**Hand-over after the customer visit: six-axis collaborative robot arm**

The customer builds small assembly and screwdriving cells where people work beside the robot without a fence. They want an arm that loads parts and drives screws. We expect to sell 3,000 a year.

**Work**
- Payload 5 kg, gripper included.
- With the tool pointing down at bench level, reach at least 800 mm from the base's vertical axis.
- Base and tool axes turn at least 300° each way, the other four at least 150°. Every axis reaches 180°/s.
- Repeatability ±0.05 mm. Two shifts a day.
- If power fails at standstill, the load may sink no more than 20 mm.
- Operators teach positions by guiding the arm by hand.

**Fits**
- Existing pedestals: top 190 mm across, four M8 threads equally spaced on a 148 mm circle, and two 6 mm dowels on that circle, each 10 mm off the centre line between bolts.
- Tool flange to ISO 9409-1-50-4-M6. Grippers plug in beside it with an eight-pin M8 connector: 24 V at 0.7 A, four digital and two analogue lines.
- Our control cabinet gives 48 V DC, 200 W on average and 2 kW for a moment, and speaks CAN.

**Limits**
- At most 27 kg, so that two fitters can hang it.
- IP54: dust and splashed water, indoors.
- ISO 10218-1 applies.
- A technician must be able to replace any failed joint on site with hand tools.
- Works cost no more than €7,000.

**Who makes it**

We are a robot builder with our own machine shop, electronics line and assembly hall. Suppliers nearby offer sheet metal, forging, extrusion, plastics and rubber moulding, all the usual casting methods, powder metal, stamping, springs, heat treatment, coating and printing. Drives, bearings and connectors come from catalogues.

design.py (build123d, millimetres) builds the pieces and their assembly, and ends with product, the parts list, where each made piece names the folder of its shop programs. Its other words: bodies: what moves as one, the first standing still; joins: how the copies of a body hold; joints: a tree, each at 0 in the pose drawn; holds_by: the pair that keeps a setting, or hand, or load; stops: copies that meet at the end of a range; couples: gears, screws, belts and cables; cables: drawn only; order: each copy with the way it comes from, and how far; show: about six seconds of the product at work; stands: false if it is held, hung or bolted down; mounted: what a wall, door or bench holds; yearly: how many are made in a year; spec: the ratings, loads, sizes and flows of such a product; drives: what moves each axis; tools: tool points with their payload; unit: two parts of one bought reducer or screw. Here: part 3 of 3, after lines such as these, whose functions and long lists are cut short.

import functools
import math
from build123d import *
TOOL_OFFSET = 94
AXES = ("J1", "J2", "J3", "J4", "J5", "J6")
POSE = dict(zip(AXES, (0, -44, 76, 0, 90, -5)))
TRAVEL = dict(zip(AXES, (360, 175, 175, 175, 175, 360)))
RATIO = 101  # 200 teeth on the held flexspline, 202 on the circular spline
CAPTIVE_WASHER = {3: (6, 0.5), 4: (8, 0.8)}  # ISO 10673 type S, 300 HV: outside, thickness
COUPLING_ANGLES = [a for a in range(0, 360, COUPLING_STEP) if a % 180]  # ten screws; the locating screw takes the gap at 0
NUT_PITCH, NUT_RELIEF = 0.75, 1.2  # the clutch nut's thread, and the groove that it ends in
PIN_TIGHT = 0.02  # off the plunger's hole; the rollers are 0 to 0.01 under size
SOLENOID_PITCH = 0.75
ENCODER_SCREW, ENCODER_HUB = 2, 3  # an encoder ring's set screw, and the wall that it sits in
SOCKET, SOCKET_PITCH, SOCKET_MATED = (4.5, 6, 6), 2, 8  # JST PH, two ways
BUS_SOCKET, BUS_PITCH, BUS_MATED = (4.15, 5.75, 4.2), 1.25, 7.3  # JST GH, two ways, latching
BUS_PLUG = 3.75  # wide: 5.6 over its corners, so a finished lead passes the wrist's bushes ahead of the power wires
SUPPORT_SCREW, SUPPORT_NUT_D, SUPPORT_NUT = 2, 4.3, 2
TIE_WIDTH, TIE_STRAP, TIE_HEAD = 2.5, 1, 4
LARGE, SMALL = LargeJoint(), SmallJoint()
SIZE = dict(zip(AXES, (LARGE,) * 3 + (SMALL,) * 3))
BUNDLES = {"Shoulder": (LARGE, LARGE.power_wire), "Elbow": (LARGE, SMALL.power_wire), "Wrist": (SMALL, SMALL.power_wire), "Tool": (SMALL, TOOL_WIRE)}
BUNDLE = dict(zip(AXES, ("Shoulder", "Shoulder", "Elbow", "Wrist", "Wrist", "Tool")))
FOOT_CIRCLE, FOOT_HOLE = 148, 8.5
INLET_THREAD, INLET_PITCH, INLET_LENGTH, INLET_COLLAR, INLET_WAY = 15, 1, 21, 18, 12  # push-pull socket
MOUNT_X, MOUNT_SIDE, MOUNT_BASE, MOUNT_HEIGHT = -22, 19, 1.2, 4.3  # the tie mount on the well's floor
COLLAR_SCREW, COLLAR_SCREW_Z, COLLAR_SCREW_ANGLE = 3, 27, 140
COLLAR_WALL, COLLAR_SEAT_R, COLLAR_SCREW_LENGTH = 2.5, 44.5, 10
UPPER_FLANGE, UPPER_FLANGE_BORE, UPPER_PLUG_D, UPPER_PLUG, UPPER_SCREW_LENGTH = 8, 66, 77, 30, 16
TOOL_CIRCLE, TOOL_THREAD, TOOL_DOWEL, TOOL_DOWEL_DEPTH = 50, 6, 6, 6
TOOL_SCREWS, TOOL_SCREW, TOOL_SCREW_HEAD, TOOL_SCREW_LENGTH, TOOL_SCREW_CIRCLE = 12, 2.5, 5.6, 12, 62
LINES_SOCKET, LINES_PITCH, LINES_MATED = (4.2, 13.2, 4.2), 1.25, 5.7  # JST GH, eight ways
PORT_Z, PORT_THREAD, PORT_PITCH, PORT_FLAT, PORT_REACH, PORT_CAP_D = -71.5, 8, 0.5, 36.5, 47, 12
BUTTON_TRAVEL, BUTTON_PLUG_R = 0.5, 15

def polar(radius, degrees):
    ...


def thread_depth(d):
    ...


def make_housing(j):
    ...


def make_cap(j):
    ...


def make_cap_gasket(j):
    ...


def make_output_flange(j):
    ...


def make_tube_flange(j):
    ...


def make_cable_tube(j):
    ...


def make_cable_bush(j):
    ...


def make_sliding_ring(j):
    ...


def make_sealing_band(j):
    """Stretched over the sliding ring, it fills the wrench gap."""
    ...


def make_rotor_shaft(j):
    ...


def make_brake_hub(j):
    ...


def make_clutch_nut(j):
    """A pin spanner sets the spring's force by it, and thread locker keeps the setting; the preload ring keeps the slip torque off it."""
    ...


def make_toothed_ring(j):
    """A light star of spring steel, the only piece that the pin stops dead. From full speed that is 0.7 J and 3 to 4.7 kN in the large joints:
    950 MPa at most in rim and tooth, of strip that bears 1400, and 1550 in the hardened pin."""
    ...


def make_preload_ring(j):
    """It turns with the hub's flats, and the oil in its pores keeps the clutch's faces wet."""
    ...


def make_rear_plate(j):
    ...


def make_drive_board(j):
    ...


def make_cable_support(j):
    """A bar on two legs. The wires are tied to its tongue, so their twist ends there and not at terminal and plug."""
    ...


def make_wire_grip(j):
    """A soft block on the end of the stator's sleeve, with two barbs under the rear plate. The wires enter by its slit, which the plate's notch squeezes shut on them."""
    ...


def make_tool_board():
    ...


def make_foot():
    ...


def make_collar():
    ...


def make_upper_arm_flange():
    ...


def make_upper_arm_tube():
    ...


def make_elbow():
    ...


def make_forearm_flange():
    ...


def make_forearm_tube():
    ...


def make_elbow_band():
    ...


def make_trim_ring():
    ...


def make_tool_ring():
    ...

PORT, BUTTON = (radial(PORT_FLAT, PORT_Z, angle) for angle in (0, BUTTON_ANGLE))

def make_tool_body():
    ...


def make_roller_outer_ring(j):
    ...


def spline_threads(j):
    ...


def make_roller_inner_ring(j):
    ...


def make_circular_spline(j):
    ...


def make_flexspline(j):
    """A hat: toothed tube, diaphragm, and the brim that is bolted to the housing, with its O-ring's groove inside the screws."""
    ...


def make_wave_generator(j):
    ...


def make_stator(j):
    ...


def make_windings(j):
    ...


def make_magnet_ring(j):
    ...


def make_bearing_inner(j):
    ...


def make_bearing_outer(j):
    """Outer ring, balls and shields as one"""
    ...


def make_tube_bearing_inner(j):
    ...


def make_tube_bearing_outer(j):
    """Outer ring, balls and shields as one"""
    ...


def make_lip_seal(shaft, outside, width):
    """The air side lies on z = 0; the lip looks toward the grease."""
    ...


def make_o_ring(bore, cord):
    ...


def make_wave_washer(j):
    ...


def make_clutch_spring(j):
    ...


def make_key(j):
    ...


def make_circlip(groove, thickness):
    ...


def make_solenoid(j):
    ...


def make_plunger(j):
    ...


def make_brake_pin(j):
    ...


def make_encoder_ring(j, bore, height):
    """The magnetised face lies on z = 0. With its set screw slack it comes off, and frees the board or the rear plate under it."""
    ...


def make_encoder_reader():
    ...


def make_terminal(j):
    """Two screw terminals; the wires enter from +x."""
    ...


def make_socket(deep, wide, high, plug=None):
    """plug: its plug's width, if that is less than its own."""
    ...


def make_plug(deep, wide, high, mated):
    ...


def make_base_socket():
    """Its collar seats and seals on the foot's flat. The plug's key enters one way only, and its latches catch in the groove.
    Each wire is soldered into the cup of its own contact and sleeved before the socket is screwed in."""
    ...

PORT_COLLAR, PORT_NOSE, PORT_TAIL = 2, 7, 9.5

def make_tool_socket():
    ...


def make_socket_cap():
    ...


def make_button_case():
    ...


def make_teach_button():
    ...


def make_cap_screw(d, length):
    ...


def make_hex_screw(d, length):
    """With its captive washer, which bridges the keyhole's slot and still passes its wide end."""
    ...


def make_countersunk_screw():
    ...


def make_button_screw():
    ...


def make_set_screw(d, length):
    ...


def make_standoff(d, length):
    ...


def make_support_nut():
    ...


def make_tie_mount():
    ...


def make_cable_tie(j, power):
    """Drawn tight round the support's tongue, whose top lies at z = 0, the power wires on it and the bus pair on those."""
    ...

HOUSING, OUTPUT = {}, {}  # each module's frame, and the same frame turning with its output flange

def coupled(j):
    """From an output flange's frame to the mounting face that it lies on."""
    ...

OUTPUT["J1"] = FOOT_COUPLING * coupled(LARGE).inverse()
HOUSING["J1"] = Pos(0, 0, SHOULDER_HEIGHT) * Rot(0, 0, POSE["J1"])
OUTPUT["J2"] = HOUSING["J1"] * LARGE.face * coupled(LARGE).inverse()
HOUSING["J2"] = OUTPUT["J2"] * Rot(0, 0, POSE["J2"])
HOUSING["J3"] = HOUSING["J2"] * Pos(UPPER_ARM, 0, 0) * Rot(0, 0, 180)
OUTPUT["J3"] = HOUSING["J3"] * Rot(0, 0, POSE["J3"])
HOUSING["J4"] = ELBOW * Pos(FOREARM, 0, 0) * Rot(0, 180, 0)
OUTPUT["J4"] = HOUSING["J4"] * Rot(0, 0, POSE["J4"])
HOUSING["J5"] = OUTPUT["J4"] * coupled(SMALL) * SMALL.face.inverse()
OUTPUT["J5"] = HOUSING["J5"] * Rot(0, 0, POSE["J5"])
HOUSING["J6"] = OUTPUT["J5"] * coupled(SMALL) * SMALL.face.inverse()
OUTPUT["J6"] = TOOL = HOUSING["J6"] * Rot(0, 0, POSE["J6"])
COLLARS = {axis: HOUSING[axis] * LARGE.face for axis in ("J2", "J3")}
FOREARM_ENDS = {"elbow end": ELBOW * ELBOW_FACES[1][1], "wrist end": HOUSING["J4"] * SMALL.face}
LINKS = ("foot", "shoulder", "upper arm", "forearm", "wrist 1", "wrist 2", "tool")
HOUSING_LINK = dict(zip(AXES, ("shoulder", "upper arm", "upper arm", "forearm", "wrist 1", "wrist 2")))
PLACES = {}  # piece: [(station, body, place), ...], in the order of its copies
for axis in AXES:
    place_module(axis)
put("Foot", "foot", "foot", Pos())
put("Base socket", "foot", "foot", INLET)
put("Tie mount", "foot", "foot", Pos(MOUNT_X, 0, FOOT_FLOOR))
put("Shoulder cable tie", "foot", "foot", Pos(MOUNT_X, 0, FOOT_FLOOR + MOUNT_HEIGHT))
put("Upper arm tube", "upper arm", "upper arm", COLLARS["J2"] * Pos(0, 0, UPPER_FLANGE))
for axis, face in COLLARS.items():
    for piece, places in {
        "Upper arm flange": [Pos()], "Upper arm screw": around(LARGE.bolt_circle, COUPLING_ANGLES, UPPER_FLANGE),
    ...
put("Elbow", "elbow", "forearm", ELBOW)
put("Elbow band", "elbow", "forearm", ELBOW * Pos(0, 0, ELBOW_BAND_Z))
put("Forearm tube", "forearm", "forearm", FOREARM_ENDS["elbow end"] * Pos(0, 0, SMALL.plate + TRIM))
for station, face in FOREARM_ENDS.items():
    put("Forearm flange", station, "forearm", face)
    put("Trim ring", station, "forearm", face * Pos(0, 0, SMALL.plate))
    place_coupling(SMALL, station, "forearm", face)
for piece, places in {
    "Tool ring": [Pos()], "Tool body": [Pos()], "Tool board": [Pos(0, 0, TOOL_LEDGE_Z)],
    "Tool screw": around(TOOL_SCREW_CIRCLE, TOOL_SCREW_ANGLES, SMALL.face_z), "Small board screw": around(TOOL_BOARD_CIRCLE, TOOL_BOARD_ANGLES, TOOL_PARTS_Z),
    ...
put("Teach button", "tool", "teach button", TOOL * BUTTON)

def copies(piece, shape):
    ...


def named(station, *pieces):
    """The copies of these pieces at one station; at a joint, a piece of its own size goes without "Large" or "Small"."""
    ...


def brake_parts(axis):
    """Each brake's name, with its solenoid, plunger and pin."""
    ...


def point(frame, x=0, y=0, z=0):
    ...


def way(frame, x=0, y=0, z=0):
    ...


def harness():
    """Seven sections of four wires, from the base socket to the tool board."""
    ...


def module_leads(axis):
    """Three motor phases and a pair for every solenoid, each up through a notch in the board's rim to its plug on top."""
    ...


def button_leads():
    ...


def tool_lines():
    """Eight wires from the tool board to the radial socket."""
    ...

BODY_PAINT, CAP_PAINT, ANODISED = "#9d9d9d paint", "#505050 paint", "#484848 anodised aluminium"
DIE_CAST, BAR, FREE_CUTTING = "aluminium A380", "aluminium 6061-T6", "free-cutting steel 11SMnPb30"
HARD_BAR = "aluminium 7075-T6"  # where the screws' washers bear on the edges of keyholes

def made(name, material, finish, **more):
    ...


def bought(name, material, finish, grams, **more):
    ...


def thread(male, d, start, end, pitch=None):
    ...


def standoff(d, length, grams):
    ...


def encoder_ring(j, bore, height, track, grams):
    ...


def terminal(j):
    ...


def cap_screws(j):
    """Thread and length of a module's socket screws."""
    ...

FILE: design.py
def module_pieces(j):
    def of(large, small):
        return large if j is LARGE else small

    gear = f"strain wave reducer, high-torque hat unit {of(25, 14)} with sealed crossed roller bearing, hollow, 100 to 1, {j.rated} N m rated, {j.peak} N m peak"
    motor = of("frameless torque motor 85 x 23, bore 51, 2.4 N m, 48 V, wound for 3800 rpm", "frameless torque motor 50 x 14, bore 26, 0.42 N m, 48 V, wound for 4000 rpm")
    # With 48 V on it the coil pulls 4.8 N (small: 1.2) at full stroke, where the spring has 2 N (0.5) left and pin and plunger weigh 0.07 N (0.02).
    solenoid = f"tubular pull solenoid {j.solenoid_d} x {j.solenoid_height} with return spring of {of(3, 0.8)} N, 12 V, {of(2, 1)} W, stroke {j.stroke}, plunger reamed {j.pin - PIN_TIGHT:g}"
    tube_bearing = f"thin ball bearing {of(6702, 679)} ZZ, {j.tube_d} x {j.tube_bearing_d} x {j.tube_bearing_width}"
    connector = of("3 ways, 60 V 30 A", "3 ways, 60 V 15 A")
    parts = {
        "roller outer ring": bought(gear, "bearing steel", "bright steel", of(390, 155)),
        "roller inner ring": bought(gear, "bearing steel", "bright steel", of(510, 130),
                                    threads=[thread(False, j.screw, point(at), point(at, z=-thread_depth(j.screw))) for at in spline_threads(j)]),
        "circular spline": bought(gear, "ductile iron", "grey steel", of(165, 40)),
        "flexspline": bought(gear, "alloy steel", "bright steel", of(105, 40)),
        "wave generator": bought(gear, "bearing steel", "bright steel", of(180, 37)),
        "stator": bought(motor, "laminated silicon steel", "steel", of(291, 69)),
        "windings": bought(motor, "copper, potted", "copper", of(170, 43)),
        "magnet ring": bought(motor, "steel ring with neodymium magnets", "nickel", of(191, 49)),
        "bearing inner": {"bought": of("BEARING 6805", "BEARING 6803")},
        "bearing outer": {"bought": of("BEARING 6805", "BEARING 6803")},
        "shaft seal": bought(f"rotary shaft seal G {j.journal} x {j.seal_d} x {j.seal_width}, nbr", "rubber", "black rubber", of(1.3, 1)),
        "nose seal": bought(f"rotary shaft seal G {j.shaft_end} x {j.nose_seal_d} x {j.seal_width}, nbr", "rubber", "black rubber", of(1.1, 0.7)),
        "wave washer": bought(f"wave spring washer for a {j.bearing_d} mm bearing, split, {j.washer_free} free, {j.preload} N fitted", "spring steel", "bright steel", of(1.3, 0.4), flexible=True),
        "tube bearing inner": bought(tube_bearing, "bearing steel", "bright steel", of(1.3, 0.6)),
        "tube bearing outer": bought(tube_bearing, "bearing steel", "bright steel", of(2.4, 1.3)),
        "clutch spring": bought(f"split wave spring {j.brake_d} x {j.clutch_bore}, {j.clutch_free} free, {j.clutch_force} N at {j.clutch_spring}",
                                "spring steel", "bright steel", of(5.8, 1.1), flexible=True),
        **{f"{face} O-ring": {"bought": f"ORING {bore}x{j.cord}", "material": "rubber NBR"} for face, bore in (("brim", j.brim_o_ring), ("spline", j.spline_o_ring))},
        "key": bought(f"parallel key DIN6885 A {j.key} x {j.key} x {j.key_length}, steel C45", "steel C45", "steel", of(0.7, 0.2)),
        "circlip": bought(f"shaft circlip DIN 471 {j.cam_bore} x {j.clip}", "spring steel", "blackened steel", of(1.5, 0.65)),
        "solenoid": bought(solenoid, "steel, copper", "nickel", of(24, 8), threads=[thread(True, j.solenoid_thread, [0, 0, 0], [0, 0, -j.rear], SOLENOID_PITCH)]),
        "plunger": bought(solenoid, "soft magnetic steel", "steel", of(4, 1.1)),
        "brake pin": bought(f"flat-ended roller pin DIN 5402, {j.pin} x {j.pin_length}, through-hardened and ground", "hardened steel, 60 HRC", "ground steel", of(3, 0.9)),
        "motor encoder ring": encoder_ring(j, j.shaft_tail, j.motor_ring, "16384 steps", of(21, 12)),
        "output encoder ring": encoder_ring(j, j.tube_seat, j.encoder_height, "absolute 19 bit", of(14, 6.5)),
        "terminal": terminal(j),
        "motor socket": bought(f"keyed right-angle board socket for motor leads, {connector}", "PA6", "white plastic", of(3, 1)),
        "motor plug": bought(f"keyed plug for motor leads, {connector}", "PA6", "white plastic", of(3, 1)),
        "spacer": standoff(j.spacer_screw, j.spacer, of(4.4, 2.7)),
        "post": standoff(j.screw, j.post, of(14, 6.7)),
        "locating screw": {"bought": f"{of('ISO4026', 'ISO4762')} M{j.lock_screw}x{j.lock_length}", "finish": "blackened steel"},
        "coupling screw": bought(f"hexagon screw with captive washer ISO 10644 S, M{j.screw} x {j.bolt_length}, 10.9", "steel", "blackened steel", of(2.3, 1),
                                 threads=[thread(True, j.screw, [0, 0, 0], [0, 0, CAPTIVE_WASHER[j.screw][1] - j.bolt_length])]),
        **{name: {"bought": f"ISO4762 M{d}x{length}", "finish": "blackened steel"} for name, (d, length) in cap_screws(j).items()},
    }
    pieces = {f"{j.size} {name}": part for name, part in parts.items()}
    for name, material, finish in (
            ("housing", DIE_CAST, BODY_PAINT), ("cap", DIE_CAST, CAP_PAINT), ("rear plate", DIE_CAST, "aluminium"), ("cap gasket", "foam", "black rubber"),
            ("output flange", HARD_BAR, ANODISED), ("tube flange", BAR, "aluminium"), ("cable tube", "stainless steel 304", "stainless steel"),
            ("cable bush", "TPE", "black plastic"), ("sliding ring", "acetal (POM)", "black plastic"), ("sealing band", "rubber NBR", "#404040 rubber"),
            ("rotor shaft", "alloy steel 42CrMo4", "steel"), ("toothed ring", "spring steel", "steel"), ("wire grip", "TPE", "black plastic"),
            ("preload ring", "sintered steel", "steel"), ("cable support", "PA6", "black plastic"), ("drive board", "FR4", "green")):
        pieces |= made(f"{j.size} {name}", material, finish)
    pieces |= made(f"{j.size} brake hub", "steel C45", "steel", threads=[thread(True, j.nut_thread, [0, 0, j.hub_z], [0, 0, j.relief_z], NUT_PITCH)])
    pieces |= made(f"{j.size} clutch nut", FREE_CUTTING, "steel", threads=[thread(False, j.nut_thread, [0, 0, 0], [0, 0, j.nut_length], NUT_PITCH)])
    return pieces


def link_pieces():
    button = "sealed momentary push button, M8 x 0.5, IP67, 24 V 50 mA, with leads"
    pieces = {
        "Base socket": bought("keyed hybrid push-pull panel socket, M15 x 1, sealed: two 3 mm power contacts, 60 V 50 A, with solder cups for 2.5 mm2, and two of 0.9 for the bus",
                              "brass", "blackened steel", 20, threads=[thread(True, INLET_THREAD, [0, 0, 0], [0, 0, -INLET_LENGTH], INLET_PITCH)]),
        "Tool socket": bought("circular connector M8 A, 8 pins, male, front mount on M8 x 0.5, 30 V, 1.5 A", "brass", "nickel", 6,
                              threads=[thread(True, PORT_THREAD, [0, 0, 0], [0, 0, -PORT_TAIL], PORT_PITCH),
                                       thread(True, PORT_THREAD, [0, 0, PORT_COLLAR], [0, 0, PORT_COLLAR + PORT_NOSE], 1)]),
        "Socket cap": bought("knurled sealing cap for an M8 connector", "brass", "nickel", 4,
                             threads=[thread(False, PORT_THREAD, [0, 0, PORT_COLLAR], [0, 0, PORT_REACH - PORT_FLAT - 1], 1)]),
        "Signal socket": bought("board socket JST B2B-PH-K, 2 ways, 100 V 2 A", "PA6", "white plastic", 0.2),
        "Signal plug": bought("plug JST PHR-2, 2 ways, 100 V 2 A", "PA6", "white plastic", 0.1),
        "Bus socket": bought("board socket JST BM02B-GHS, 2 ways, 50 V 1 A", "PA6", "white plastic", 0.1),
        "Bus plug": bought("latching plug JST GHR-02V, 2 ways, 50 V 1 A", "PA6", "white plastic", 0.1),
        "Outlet terminal": terminal(SMALL),
        "Button case": bought(button, "stainless steel", "stainless steel", 4, threads=[thread(True, PORT_THREAD, [0, 0, 0], [0, 0, -PORT_TAIL], PORT_PITCH)]),
        "Teach button": bought(button, "stainless steel", "stainless steel", 0.6),
        **{f"{name} cable tie": bought(f"cable tie {TIE_WIDTH} x 100, cut off at its head", "PA6", "white plastic", 0.1, flexible=True) for name in BUNDLES},
        "Tie mount": bought(f"cable tie mount {MOUNT_SIDE} x {MOUNT_SIDE}, for bonding", "ABS", "white plastic", 0.6),
        "Support nut": bought(f"round solder nut for boards, M{SUPPORT_SCREW} x {SUPPORT_NUT}, tinned", "steel", "tin", 0.2,
                              threads=[thread(False, SUPPORT_SCREW, [0, 0, 0], [0, 0, SUPPORT_NUT])]),
        "Lines socket": bought("board socket JST BM08B-GHS, 8 ways, 50 V 1 A", "PA6", "white plastic", 0.3),
        "Lines plug": bought("plug JST GHR-08V, 8 ways, 50 V 1 A", "PA6", "white plastic", 0.2),
        "Encoder reader": bought("off-axis magnetic encoder sensor chip, 5 x 5, SPI, 3.3 V", "epoxy", "black plastic", 0.1),
        "Upper arm screw": {"bought": f"ISO4762 M{LARGE.screw}x{UPPER_SCREW_LENGTH}", "finish": "blackened steel"},
        "Collar screw": {"bought": f"ISO7380 M{COLLAR_SCREW}x{COLLAR_SCREW_LENGTH}", "finish": "blackened steel"},
        "Encoder screw": {"bought": f"ISO4026 M{ENCODER_SCREW}x{ENCODER_HUB}"},
        "Tool screw": {"bought": f"ISO10642 M{TOOL_SCREW}x{TOOL_SCREW_LENGTH}"},
    }
    for entry in (("Foot", BAR, ANODISED), ("Collar", "PC-ABS", "#505050 plastic"), ("Upper arm flange", BAR, ANODISED), ("Upper arm tube", BAR, BODY_PAINT), ("Elbow", "aluminium A356", BODY_PAINT),
                  ("Forearm flange", HARD_BAR, ANODISED), ("Forearm tube", BAR, BODY_PAINT), ("Trim ring", "rubber NBR", "#404040 rubber"),
                  ("Elbow band", "rubber NBR", "#404040 rubber"), ("Tool ring", BAR, ANODISED), ("Tool body", BAR, ANODISED), ("Tool board", "FR4", "green")):
        pieces |= made(*entry)
    return pieces


# ================================================================ joins and order of assembly
def joined(station, piece, to, how):
    first, second = named(station, piece), named(station, to)
    return [[a, b, how] for a, b in zip(first, second * len(first))]


MODULE_JOINS = (
    ("stator", "housing", "glue"), ("magnet ring", "rotor shaft", "glue"),
    ("cable tube", "tube flange", "glue"),  # it cures in the joint, with the tube in its bearing and its shoulder gauged from the rear plate
    ("bearing inner", "rotor shaft", "press"), ("tube bearing outer", "rotor shaft", "press"), ("shaft seal", "housing", "press"), ("nose seal", "output flange", "press"),
    ("brake pin", "plunger", "press"), ("cable bush", "cable tube", "press"), ("circlip", "rotor shaft", "snap"), ("wire grip", "rear plate", "snap"),
    ("sealing band", "sliding ring", "press"),  # stretched on, and drawn at its free bore
    *[(part, "drive board", "solder") for part in ("terminal", "Outlet terminal", "motor socket", "Signal socket", "Bus socket", "Encoder reader", "Support nut")],
    *[(f"{kind} plug", f"{kind} socket", "press") for kind in ("motor", "Signal", "Bus")])  # held by their contacts and a latch


def step(names, frame, travel, x=0, y=0, z=0):
    return {"put": names, "from": way(frame, x, y, z), "travel": travel}


def along_own_axis(name, travel=20):
    piece, _, number = name.rpartition("-")
    return step([name], PLACES[piece][int(number) - 1][2], travel, z=1)


def group(name, *steps):
    return {"group": name, "steps": list(steps)}


def module_order(axis):
    j, frame = SIZE[axis], HOUSING[axis]

    def rear(*names):
        return step([n for name in names for n in ([name] if name[-1].isdigit() or name[0] == "@" else named(axis, name))], frame, 2.5 * j.branch, z=1)

    def front(*names):
        return {**rear(*names), "from": way(frame, z=-1)}

    inner, outer, keys, bushes = (named(axis, piece) for piece in ("bearing inner", "bearing outer", "key", "cable bush"))
    readers, ring_screws = named(axis, "Encoder reader"), named(axis, "Encoder screw")
    return group(
        f"{axis} module", {"put": named(axis, "housing")}, front("shaft seal"), rear("stator", "windings"),
        group(f"{axis} rotor set", {"put": named(axis, "rotor shaft")}, rear("magnet ring"), front(inner[0], outer[0]), along_own_axis(keys[1]),
              group(f"{axis} clutch set", {"put": named(axis, "brake hub")},  # it is run in and set on the bench
                    *[front(piece) for piece in ("toothed ring", "preload ring", "clutch spring", "clutch nut")]),
              rear(f"@{axis} clutch set"), rear(inner[1], outer[1]), rear("tube bearing inner", "tube bearing outer")),
        rear(f"@{axis} rotor set"), rear("wave washer"), rear("rear plate"), rear("plate screw"), rear("motor encoder ring"), along_own_axis(ring_screws[0], 8),
        *[stage for brake, *pair, pin in brake_parts(axis) for stage in (group(f"{axis} {brake} set", {"put": pair}, front(pin)), rear(f"@{axis} {brake} set"))],
        {"put": keys[:1], "path": [way(frame, x=5), way(frame, z=-j.branch)]},
        group(f"{axis} gear set", {"put": named(axis, "roller outer ring", "roller inner ring", "circular spline", "flexspline", "wave generator")}, rear("brim O-ring")),
        front(f"@{axis} gear set"), front("gear screw"), front("circlip"), front("sliding ring"),
        group(f"{axis} flange set", {"put": named(axis, "output flange")}, rear("nose seal", "spline O-ring")), front(f"@{axis} flange set"), front("flange screw"),
        group(f"{axis} tube set", {"put": named(axis, "tube flange")}, rear("cable tube"), front(bushes[0])), front(f"@{axis} tube set"), front("tube screw"),
        rear("spacer"), rear("post"),
        group(f"{axis} board set", {"put": named(axis, "drive board")}, rear("terminal", "Outlet terminal", "motor socket", "Signal socket", "Bus socket", *readers[1:]),
              front(readers[0], "Support nut")),
        rear(f"@{axis} board set"), rear("board screw"), rear("output encoder ring"), along_own_axis(ring_screws[1], 8), rear(bushes[1]),
        rear("cable support"), rear("support screw"), along_own_axis(*named(axis, "motor plug"), 10), rear("Signal plug"))


def tied(station, bundle):
    return {"put": named(station, f"{bundle} cable tie"), "in_place": "tied"}


def closing(axis):
    """The wire grip, the bus plugs and the cable tie, then gasket and cap."""
    grip, plugs, *cover = (step(named(axis, piece), HOUSING[axis], SIZE[axis].branch, z=1) for piece in ("wire grip", "Bus plug", "cap gasket", "cap", "cap screw"))
    return [grip, plugs, tied(axis, BUNDLE[axis]), *cover]


def standing_screws(j, station, face):
    return step(named(station, f"{j.size} coupling screw"), face, 30, z=1)


def twisted_on(name, j, station, face, side, band):
    """The heads enter the keyholes and a twist seats them. side: 1 if the flange is brought to the screws, -1 if the screws are brought to the flange."""
    bands = named(station, band) + ["Elbow band-1"] * (station == "J3")  # each waits on the nearest barrel or tube and is rolled into its gap
    return [{**step([f"@{name}"], face, 30, z=side), "turn": {"at": point(face), "axis": way(face, z=1), "angle": -side * j.twist}},
            along_own_axis(*named(station, f"{j.size} locating screw")), *[{"put": [ring], "in_place": "opened"} for ring in bands]]


def collar_screws(axis):
    """With the collar slid up the tube, the flange is screwed down; then the collar's own screws follow."""
    face, collar = COLLARS[axis], named(f"{axis} collar", "Collar")[0]
    return [{"put": [screw], "path": [way(face, z=25), way(face, *polar(40, angle), 60)], "aside": {collar: way(face, z=150)}}
            for screw, angle in zip(named(f"{axis} collar", "Upper arm screw"), COUPLING_ANGLES)] + [along_own_axis(screw) for screw in named(f"{axis} collar", "Collar screw")]

def order():
    face = {axis: OUTPUT[axis] * coupled(SIZE[axis]) for axis in AXES}

    def coupling(axis, name, side):
        return twisted_on(name, SIZE[axis], axis, face[axis], side, "sealing band")

    def with_screws(axis, j, station, at):
        module = module_order(axis)
        return group(module["group"], *module["steps"], standing_screws(j, station, at))

    near, far = FOREARM_ENDS.values()
    return [
        {"put": ["Foot-1"]}, along_own_axis("Base socket-1", 30), along_own_axis("Tie mount-1", 30), tied("foot", "Shoulder"), standing_screws(LARGE, "J1", face["J1"]),
        module_order("J1"), *coupling("J1", "J1 module", 1), standing_screws(LARGE, "J2", face["J2"]),
        module_order("J2"), *coupling("J2", "J2 module", 1), *closing("J1"),
        group("upper arm set", {"put": ["Upper arm tube-1"]},
              *[step(named(f"{axis} collar", piece), at, 40, z=-1) for piece in ("Collar", "Upper arm flange") for axis, at in COLLARS.items()]),
        step(["@upper arm set"], COLLARS["J2"], 30, z=1), *collar_screws("J2"),
        module_order("J3"), step(["@J3 module"], COLLARS["J3"], 30, z=-1), *collar_screws("J3"),
        *[along_own_axis(*named(f"{axis} collar", "Large locating screw")) for axis in COLLARS], *closing("J2"),
        group("elbow set", {"put": ["Elbow-1"]}, standing_screws(LARGE, "J3", face["J3"]), standing_screws(SMALL, "elbow end", near)),
        *coupling("J3", "elbow set", -1),
        group("forearm set", {"put": ["Forearm tube-1"]}, *[step(named(end, "Forearm flange"), at, 40, z=-1) for end, at in FOREARM_ENDS.items()]),
        *twisted_on("forearm set", SMALL, "elbow end", near, 1, "Trim ring"),
        with_screws("J4", SMALL, "wrist end", far), *twisted_on("J4 module", SMALL, "wrist end", far, -1, "Trim ring"), *closing("J3"),
        with_screws("J5", SMALL, "J4", face["J4"]), *coupling("J4", "J5 module", -1), *closing("J4"),
        with_screws("J6", SMALL, "J5", face["J5"]), *coupling("J5", "J6 module", -1), *closing("J5"),
        group("tool end", {"put": ["Tool body-1"]},
              group("tool board set", {"put": ["Tool board-1"]}, step(named("tool", "Signal socket", "Bus socket", "Lines socket"), TOOL, 20, z=1),
                    step(named("tool", "Support nut"), TOOL, 20, z=-1)),
              step(["@tool board set"], TOOL, 40, z=1), step(named("tool", "Small board screw"), TOOL, 40, z=1), along_own_axis("Tool socket-1"),
              along_own_axis("Socket cap-1"), step(["Button case-1", "Teach button-1"], TOOL * BUTTON, 20, z=1),
              *[step(named("tool", *pieces), TOOL, 40, z=1) for pieces in (["Small cable support"], ["Small support screw"], ["Lines plug", "Signal plug", "Bus plug"])],
              tied("tool", "Tool"), *[step(named("tool", piece), TOOL, 40, z=1) for piece in ("Tool ring", "Tool screw")],
              standing_screws(SMALL, "J6", face["J6"])),
        *coupling("J6", "tool end", -1), *closing("J6")]


def joints(axis):
    """The axis itself, its motor's rotor, the clutch in which the toothed ring slips under overload, and each brake pin.
    A pin is drawn with its coil live; without power its spring sets it right through the gap between two teeth, and that locks the rotor"""
    frame, k = HOUSING[axis], AXES.index(axis)
    line = {"at": point(frame), "axis": way(frame, z=1)}
    return [{"name": axis, "type": "hinge", "on": LINKS[k], "moves": LINKS[k + 1], **line, "range": [-TRAVEL[axis] - POSE[axis], TRAVEL[axis] - POSE[axis]]},
            {"name": f"{axis} rotor", "type": "hinge", "on": HOUSING_LINK[axis], "moves": f"{axis} rotor", **line},
            {"name": f"{axis} clutch", "type": "hinge", "on": f"{axis} rotor", "moves": f"{axis} brake star", **line, "holds_by": named(axis, "preload ring", "toothed ring")},
            *[{"name": f"{axis} {brake}", "type": "slide", "on": HOUSING_LINK[axis], "moves": f"{axis} {brake} pin", "range": [0, SIZE[axis].stroke], "axis": way(frame, z=-1),
               "at": point(frame, *polar(SIZE[axis].solenoid_r, SIZE[axis].brakes[brake][0]), SIZE[axis].deck_z), "holds_by": pair} for brake, *pair, _ in brake_parts(axis)]]


if __name__ == "__main__":
    assembly = Compound(children=[
        *copies("Foot", make_foot()),  # Foot
        *copies("Base socket", make_base_socket()),  # Base socket
        *copies("Tie mount", make_tie_mount()),  # Tie mount
        *copies("Collar", make_collar()),  # Collar
        *copies("Upper arm flange", make_upper_arm_flange()),  # Upper arm flange
        *copies("Upper arm tube", make_upper_arm_tube()),  # Upper arm tube
        *copies("Elbow", make_elbow()),  # Elbow
        *copies("Elbow band", make_elbow_band()),  # Elbow band
        *copies("Forearm flange", make_forearm_flange()),  # Forearm flange
        *copies("Forearm tube", make_forearm_tube()),  # Forearm tube
        *copies("Trim ring", make_trim_ring()),  # Trim ring
        *copies("Tool ring", make_tool_ring()),  # Tool ring
        *copies("Tool body", make_tool_body()),  # Tool body
        *copies("Tool board", make_tool_board()),  # Tool board
        *copies("Tool socket", make_tool_socket()),  # Tool socket
        *copies("Socket cap", make_socket_cap()),  # Socket cap
        *copies("Button case", make_button_case()),  # Button case
        *copies("Teach button", make_teach_button()),  # Teach button
        *copies("Large housing", make_housing(LARGE)),  # Large housing
        *copies("Large cap", make_cap(LARGE)),  # Large cap
        *copies("Large cap gasket", make_cap_gasket(LARGE)),  # Large cap gasket
        *copies("Large output flange", make_output_flange(LARGE)),  # Large output flange
        *copies("Large tube flange", make_tube_flange(LARGE)),  # Large tube flange
        *copies("Large cable tube", make_cable_tube(LARGE)),  # Large cable tube
        *copies("Large cable bush", make_cable_bush(LARGE)),  # Large cable bush
        *copies("Large sliding ring", make_sliding_ring(LARGE)),  # Large sliding ring
        *copies("Large sealing band", make_sealing_band(LARGE)),  # Large sealing band
        *copies("Large rotor shaft", make_rotor_shaft(LARGE)),  # Large rotor shaft
        *copies("Large brake hub", make_brake_hub(LARGE)),  # Large brake hub
        *copies("Large toothed ring", make_toothed_ring(LARGE)),  # Large toothed ring
        *copies("Large preload ring", make_preload_ring(LARGE)),  # Large preload ring
        *copies("Large clutch nut", make_clutch_nut(LARGE)),  # Large clutch nut
        *copies("Large rear plate", make_rear_plate(LARGE)),  # Large rear plate
        *copies("Large drive board", make_drive_board(LARGE)),  # Large drive board
        *copies("Large cable support", make_cable_support(LARGE)),  # Large cable support
        *copies("Large wire grip", make_wire_grip(LARGE)),  # Large wire grip
        *copies("Large roller outer ring", make_roller_outer_ring(LARGE)),  # Large roller outer ring
        *copies("Large roller inner ring", make_roller_inner_ring(LARGE)),  # Large roller inner ring
        *copies("Large circular spline", make_circular_spline(LARGE)),  # Large circular spline
        *copies("Large flexspline", make_flexspline(LARGE)),  # Large flexspline
        *copies("Large wave generator", make_wave_generator(LARGE)),  # Large wave generator
        *copies("Large stator", make_stator(LARGE)),  # Large stator
        *copies("Large windings", make_windings(LARGE)),  # Large windings
        *copies("Large magnet ring", make_magnet_ring(LARGE)),  # Large magnet ring
        *copies("Large bearing inner", make_bearing_inner(LARGE)),  # Large bearing inner
        *copies("Large bearing outer", make_bearing_outer(LARGE)),  # Large bearing outer
        *copies("Large tube bearing inner", make_tube_bearing_inner(LARGE)),  # Large tube bearing inner
        *copies("Large tube bearing outer", make_tube_bearing_outer(LARGE)),  # Large tube bearing outer
        *copies("Large wave washer", make_wave_washer(LARGE)),  # Large wave washer
        *copies("Large key", make_key(LARGE)),  # Large key
        *copies("Large circlip", make_circlip(LARGE.clip_groove, LARGE.clip)),  # Large circlip
        *copies("Large solenoid", make_solenoid(LARGE)),  # Large solenoid
        *copies("Large plunger", make_plunger(LARGE)),  # Large plunger
        *copies("Large brake pin", make_brake_pin(LARGE)),  # Large brake pin
        *copies("Large terminal", make_terminal(LARGE)),  # Large terminal
        *copies("Large shaft seal", make_lip_seal(LARGE.journal, LARGE.seal_d, LARGE.seal_width)),  # Large shaft seal
        *copies("Large nose seal", make_lip_seal(LARGE.shaft_end, LARGE.nose_seal_d, LARGE.seal_width)),  # Large nose seal
        *copies("Large brim O-ring", make_o_ring(LARGE.brim_o_ring, LARGE.cord)),  # Large brim O-ring
        *copies("Large spline O-ring", make_o_ring(LARGE.spline_o_ring, LARGE.cord)),  # Large spline O-ring
        *copies("Large motor encoder ring", make_encoder_ring(LARGE, LARGE.shaft_tail, LARGE.motor_ring)),  # Large motor encoder ring
        *copies("Large output encoder ring", make_encoder_ring(LARGE, LARGE.tube_seat, LARGE.encoder_height)),  # Large output encoder ring
        *copies("Large motor socket", make_socket(*LARGE.motor_plug[:2], LARGE.motor_plug[2] / 2)),  # Large motor socket
        *copies("Large motor plug", make_plug(*LARGE.motor_plug[:2], LARGE.motor_plug[2] / 2, LARGE.motor_plug[2])),  # Large motor plug
        *copies("Large spacer", make_standoff(LARGE.spacer_screw, LARGE.spacer)),  # Large spacer
        *copies("Large post", make_standoff(LARGE.screw, LARGE.post)),  # Large post
        *copies("Large coupling screw", make_hex_screw(LARGE.screw, LARGE.bolt_length)),  # Large coupling screw
        *copies("Large gear screw", make_cap_screw(*cap_screws(LARGE)["gear screw"])),  # Large gear screw
        *copies("Large flange screw", make_cap_screw(*cap_screws(LARGE)["flange screw"])),  # Large flange screw
        *copies("Large plate screw", make_cap_screw(*cap_screws(LARGE)["plate screw"])),  # Large plate screw
        *copies("Large tube screw", make_cap_screw(*cap_screws(LARGE)["tube screw"])),  # Large tube screw
        *copies("Large clutch spring", make_clutch_spring(LARGE)),  # Large clutch spring
        *copies("Large board screw", make_cap_screw(*cap_screws(LARGE)["board screw"])),  # Large board screw
        *copies("Large support screw", make_cap_screw(*cap_screws(LARGE)["support screw"])),  # Large support screw
        *copies("Large cap screw", make_cap_screw(*cap_screws(LARGE)["cap screw"])),  # Large cap screw
        *copies("Large locating screw", make_set_screw(LARGE.lock_screw, LARGE.lock_length)),  # Large locating screw
        *copies("Small housing", make_housing(SMALL)),  # Small housing
        *copies("Small cap", make_cap(SMALL)),  # Small cap
        *copies("Small cap gasket", make_cap_gasket(SMALL)),  # Small cap gasket
        *copies("Small output flange", make_output_flange(SMALL)),  # Small output flange
        *copies("Small tube flange", make_tube_flange(SMALL)),  # Small tube flange
        *copies("Small cable tube", make_cable_tube(SMALL)),  # Small cable tube
        *copies("Small cable bush", make_cable_bush(SMALL)),  # Small cable bush
        *copies("Small sliding ring", make_sliding_ring(SMALL)),  # Small sliding ring
        *copies("Small sealing band", make_sealing_band(SMALL)),  # Small sealing band
        *copies("Small rotor shaft", make_rotor_shaft(SMALL)),  # Small rotor shaft
        *copies("Small brake hub", make_brake_hub(SMALL)),  # Small brake hub
        *copies("Small toothed ring", make_toothed_ring(SMALL)),  # Small toothed ring
        *copies("Small preload ring", make_preload_ring(SMALL)),  # Small preload ring
        *copies("Small clutch nut", make_clutch_nut(SMALL)),  # Small clutch nut
        *copies("Small rear plate", make_rear_plate(SMALL)),  # Small rear plate
        *copies("Small drive board", make_drive_board(SMALL)),  # Small drive board
        *copies("Small cable support", make_cable_support(SMALL)),  # Small cable support
        *copies("Small wire grip", make_wire_grip(SMALL)),  # Small wire grip
        *copies("Small roller outer ring", make_roller_outer_ring(SMALL)),  # Small roller outer ring
        *copies("Small roller inner ring", make_roller_inner_ring(SMALL)),  # Small roller inner ring
        *copies("Small circular spline", make_circular_spline(SMALL)),  # Small circular spline
        *copies("Small flexspline", make_flexspline(SMALL)),  # Small flexspline
        *copies("Small wave generator", make_wave_generator(SMALL)),  # Small wave generator
        *copies("Small stator", make_stator(SMALL)),  # Small stator
        *copies("Small windings", make_windings(SMALL)),  # Small windings
        *copies("Small magnet ring", make_magnet_ring(SMALL)),  # Small magnet ring
        *copies("Small bearing inner", make_bearing_inner(SMALL)),  # Small bearing inner
        *copies("Small bearing outer", make_bearing_outer(SMALL)),  # Small bearing outer
        *copies("Small tube bearing inner", make_tube_bearing_inner(SMALL)),  # Small tube bearing inner
        *copies("Small tube bearing outer", make_tube_bearing_outer(SMALL)),  # Small tube bearing outer
        *copies("Small wave washer", make_wave_washer(SMALL)),  # Small wave washer
        *copies("Small key", make_key(SMALL)),  # Small key
        *copies("Small circlip", make_circlip(SMALL.clip_groove, SMALL.clip)),  # Small circlip
        *copies("Small solenoid", make_solenoid(SMALL)),  # Small solenoid
        *copies("Small plunger", make_plunger(SMALL)),  # Small plunger
        *copies("Small brake pin", make_brake_pin(SMALL)),  # Small brake pin
        *copies("Small terminal", make_terminal(SMALL)),  # Small terminal
        *copies("Small shaft seal", make_lip_seal(SMALL.journal, SMALL.seal_d, SMALL.seal_width)),  # Small shaft seal
        *copies("Small nose seal", make_lip_seal(SMALL.shaft_end, SMALL.nose_seal_d, SMALL.seal_width)),  # Small nose seal
        *copies("Small brim O-ring", make_o_ring(SMALL.brim_o_ring, SMALL.cord)),  # Small brim O-ring
        *copies("Small spline O-ring", make_o_ring(SMALL.spline_o_ring, SMALL.cord)),  # Small spline O-ring
        *copies("Small motor encoder ring", make_encoder_ring(SMALL, SMALL.shaft_tail, SMALL.motor_ring)),  # Small motor encoder ring
        *copies("Small output encoder ring", make_encoder_ring(SMALL, SMALL.tube_seat, SMALL.encoder_height)),  # Small output encoder ring
        *copies("Small motor socket", make_socket(*SMALL.motor_plug[:2], SMALL.motor_plug[2] / 2)),  # Small motor socket
        *copies("Small motor plug", make_plug(*SMALL.motor_plug[:2], SMALL.motor_plug[2] / 2, SMALL.motor_plug[2])),  # Small motor plug
        *copies("Small spacer", make_standoff(SMALL.spacer_screw, SMALL.spacer)),  # Small spacer
        *copies("Small post", make_standoff(SMALL.screw, SMALL.post)),  # Small post
        *copies("Small coupling screw", make_hex_screw(SMALL.screw, SMALL.bolt_length)),  # Small coupling screw
        *copies("Small gear screw", make_cap_screw(*cap_screws(SMALL)["gear screw"])),  # Small gear screw
        *copies("Small flange screw", make_cap_screw(*cap_screws(SMALL)["flange screw"])),  # Small flange screw
        *copies("Small plate screw", make_cap_screw(*cap_screws(SMALL)["plate screw"])),  # Small plate screw
        *copies("Small tube screw", make_cap_screw(*cap_screws(SMALL)["tube screw"])),  # Small tube screw
        *copies("Small clutch spring", make_clutch_spring(SMALL)),  # Small clutch spring
        *copies("Small board screw", make_cap_screw(*cap_screws(SMALL)["board screw"])),  # Small board screw
        *copies("Small support screw", make_cap_screw(*cap_screws(SMALL)["support screw"])),  # Small support screw
        *copies("Small cap screw", make_cap_screw(*cap_screws(SMALL)["cap screw"])),  # Small cap screw
        *copies("Small locating screw", make_cap_screw(SMALL.lock_screw, SMALL.lock_length)),  # Small locating screw
        *copies("Signal socket", make_socket(*SOCKET)),  # Signal socket
        *copies("Signal plug", make_plug(*SOCKET, SOCKET_MATED)),  # Signal plug
        *copies("Bus socket", make_socket(*BUS_SOCKET, BUS_PLUG)),  # Bus socket
        *copies("Bus plug", make_plug(BUS_SOCKET[0], BUS_PLUG, BUS_SOCKET[2], BUS_MATED)),  # Bus plug
        *copies("Outlet terminal", make_terminal(SMALL)),  # Outlet terminal
        *copies("Shoulder cable tie", make_cable_tie(*BUNDLES["Shoulder"])),  # Shoulder cable tie
        *copies("Elbow cable tie", make_cable_tie(*BUNDLES["Elbow"])),  # Elbow cable tie
        *copies("Wrist cable tie", make_cable_tie(*BUNDLES["Wrist"])),  # Wrist cable tie
        *copies("Tool cable tie", make_cable_tie(*BUNDLES["Tool"])),  # Tool cable tie
        *copies("Support nut", make_support_nut()),  # Support nut
        *copies("Lines socket", make_socket(*LINES_SOCKET)),  # Lines socket
        *copies("Lines plug", make_plug(*LINES_SOCKET, LINES_MATED)),  # Lines plug
        *copies("Encoder reader", make_encoder_reader()),  # Encoder reader
        *copies("Upper arm screw", make_cap_screw(LARGE.screw, UPPER_SCREW_LENGTH)),  # Upper arm screw
        *copies("Collar screw", make_button_screw()),  # Collar screw
        *copies("Encoder screw", make_set_screw(ENCODER_SCREW, ENCODER_HUB)),  # Encoder screw
        *copies("Tool screw", make_countersunk_screw()),  # Tool screw
    ])

product = {
    "name": "Six-axis collaborative arm, 5 kg",
    "yearly": 3000,
    "pieces": module_pieces(LARGE) | module_pieces(SMALL) | link_pieces(),
    "bodies": {body: [f"{piece}-{n}" for piece, places in PLACES.items() for n, (_, on, _) in enumerate(places, 1) if on == body]
               for body in (*LINKS, *[f"{axis} {part}" for part in ("rotor", "brake star") for axis in AXES],
                            *[f"{axis} {brake} pin" for axis in AXES for brake in SIZE[axis].brakes], "teach button")},
    # Every screw, nut, post, solenoid and socket goes in with medium thread locker, which also seals the tube screws. Gear and flange screws are 12.9.
    # Coupling screws are drawn to 4.5 kN (M4) and 2.2 kN (M3), 180 and 160 MPa under their washers: the faces carry 440 and 130 N m by friction.
    # A fixture clocks the tubes' flanges while their epoxy cures.
    "joins": [*[join for axis in AXES for pair in MODULE_JOINS for join in joined(axis, *pair)],
              *[[f"{end}-{n}", f"{tube}-1", "glue"] for end, tube in (("Upper arm flange", "Upper arm tube"), ("Forearm flange", "Forearm tube")) for n in (1, 2)],
              ["Elbow band-1", "Elbow-1", "press"],  # stretched on
              *[join for axis in AXES for join in joined(axis, f"{BUNDLE[axis]} cable tie", "cable support", "tie")],
              ["Tie mount-1", "Foot-1", "glue"], *joined("foot", "Shoulder cable tie", "Tie mount", "tie"), *joined("tool", "Tool cable tie", "Small cable support", "tie"),
              *joined("tool", "Support nut", "Tool board", "solder"),
              *[join for kind in ("Signal", "Bus", "Lines") for join in joined("tool", f"{kind} socket", "Tool board", "solder") + joined("tool", f"{kind} plug", f"{kind} socket", "press")]],  # the plugs latch
    "joints": [joint for axis in AXES for joint in joints(axis)]
    + [{"name": "teach", "type": "slide", "on": "tool", "moves": "teach button", "at": point(TOOL * BUTTON), "axis": way(TOOL * BUTTON, z=-1), "range": [0, BUTTON_TRAVEL],
        "holds_by": ["Button case-1", "Teach button-1"]}],
    "stops": [{"joint": f"{axis} {brake}", "at": at, "between": pair} for axis in AXES for brake, *pair, _ in brake_parts(axis) for at in (0, SIZE[axis].stroke)]
    + [{"joint": "teach", "at": at, "between": ["Teach button-1", "Button case-1"]} for at in (0, BUTTON_TRAVEL)],
    "couples": [{"follows": f"{axis} rotor", "drive": axis, "ratio": -RATIO if axis in AXES[:2] else RATIO,
                 "between": named(axis, "wave generator", "circular spline"), "unit": True} for axis in AXES],
    # Rated is the gear's torque at 2000 rpm for its full life. The level arm with 5 kg asks 112 N m of J2: the gear bears 140 on average,
    # the motor gives 158 at the joint without a pause, and the peak leaves 90 to speed up with.
    "drives": [{"joint": axis, "by": named(axis, "stator", "magnet ring"), "rated": j.rated, "peak": j.peak, "speed": j.speed, "brake": True} for axis, j in SIZE.items()],
    "tools": [{"on": "Tool body-1", "at": point(TOOL, z=-TOOL_OFFSET), "payload_kg": 5}],
    # Rails: 48 V from the control box, which fuses it and takes the braking energy, at the base socket: 4.2 A on average, 42 A for a moment.
    #   The socket's shell takes the cable's screen and earths the foot. The rail is safe extra-low voltage, and no earth wire passes the joints.
    #   It runs on red and black fine-stranded PTFE wires with ferrules: 2.5 mm2 from the socket's two 50 A contacts to J3;
    #   0.75 mm2 to J6, from the 15 A fused outlet of J3's board; 0.22 mm2 (0.5 A) to the tool board, from the 1 A fused outlet of J6's.
    #   A large board has 6 x 82 uF for 12 A of ripple, a small one 47 uF for 1.7 A. If the supply opens while the motors brake,
    #   a suppressor diode on each board clamps the rail, and from 54 V the bridges short their windings.
    #   Each drive board makes 12 V, 0.5 A for its gate drivers, and 3.3 V, 0.1 A for its logic.
    #   The tool board makes 3.3 V, and 0.8 A for the tool, switched to 0, 12 or 24 V. Its electronic fuse starts softly, limits at 1 A and shuts off after 1.6 ms,
    #   so a shorted or charging tool stays under the converter's 1.25 A and leaves the controller up.
    # Twist: at the ends of travel a wire's skin is sheared by 2.2% at most, and each free length has 5 mm of slack or more.
    # Motors: three half bridges on the joint's own board, by three leads and a keyed plug; 30 A peak in J1 to J3, 5.5 A in J4 to J6.
    # Brakes: for each pin a low-side switch on the same board draws it in with 48 V for 50 ms and holds it at a quarter duty, 12 V, by its own yellow pair.
    # Encoders: one reader under the board, and two on it that are read at the same instant, by SPI; shunts in two phases measure the torque.
    #   J1 and J6 write their turn to flash whenever it changes, and the control box keeps a copy; the brakes hold it while the power is off.
    # Bus: CAN on the blue and white wires, from the base socket through every board to 120 ohms on the tool board; its plugs fit no 48 V socket.
    # Tool: supply, four protected digital lines and two analogue inputs, by eight wires to the radial socket; the teach button, by the orange pair.
    # Stop: the button on the control box has the motors brake, then opens both 48 V contactors there; the bridges go dead and all nine pins drop.
    "cables": [*harness(), *[lead for axis in AXES for lead in module_leads(axis)], *tool_lines(), *button_leads()],
    "order": order(),
    "show": [{"move": dict(zip(AXES, angles)), "seconds": seconds} for angles, seconds in (
        ((-40, 53, 15, 10, 0, 0), 0.9), ((-40, 68, 25, 35, 0, 0), 0.5), ((-40, 53, 15, 10, 0, 0), 0.5),
        ((70, 63, -5, 0, 0, 180), 1.2), ((70, 78, 5, 25, 0, 360), 1.2),
        ((30, 30, -20, 40, -120, 180), 1.2), ((0, 0, 0, 0, 0, 0), 1.2))],
    "stands": False,
    "mounted": ["Foot-1"],
    "spec": {"grams": 24000, "volts": 48, "watts": 200, "ip": 54, "mates": [["Foot-1", f"PCD {FOOT_CIRCLE}"], ["Tool body-1", f"PCD {TOOL_CIRCLE}"]]},
}
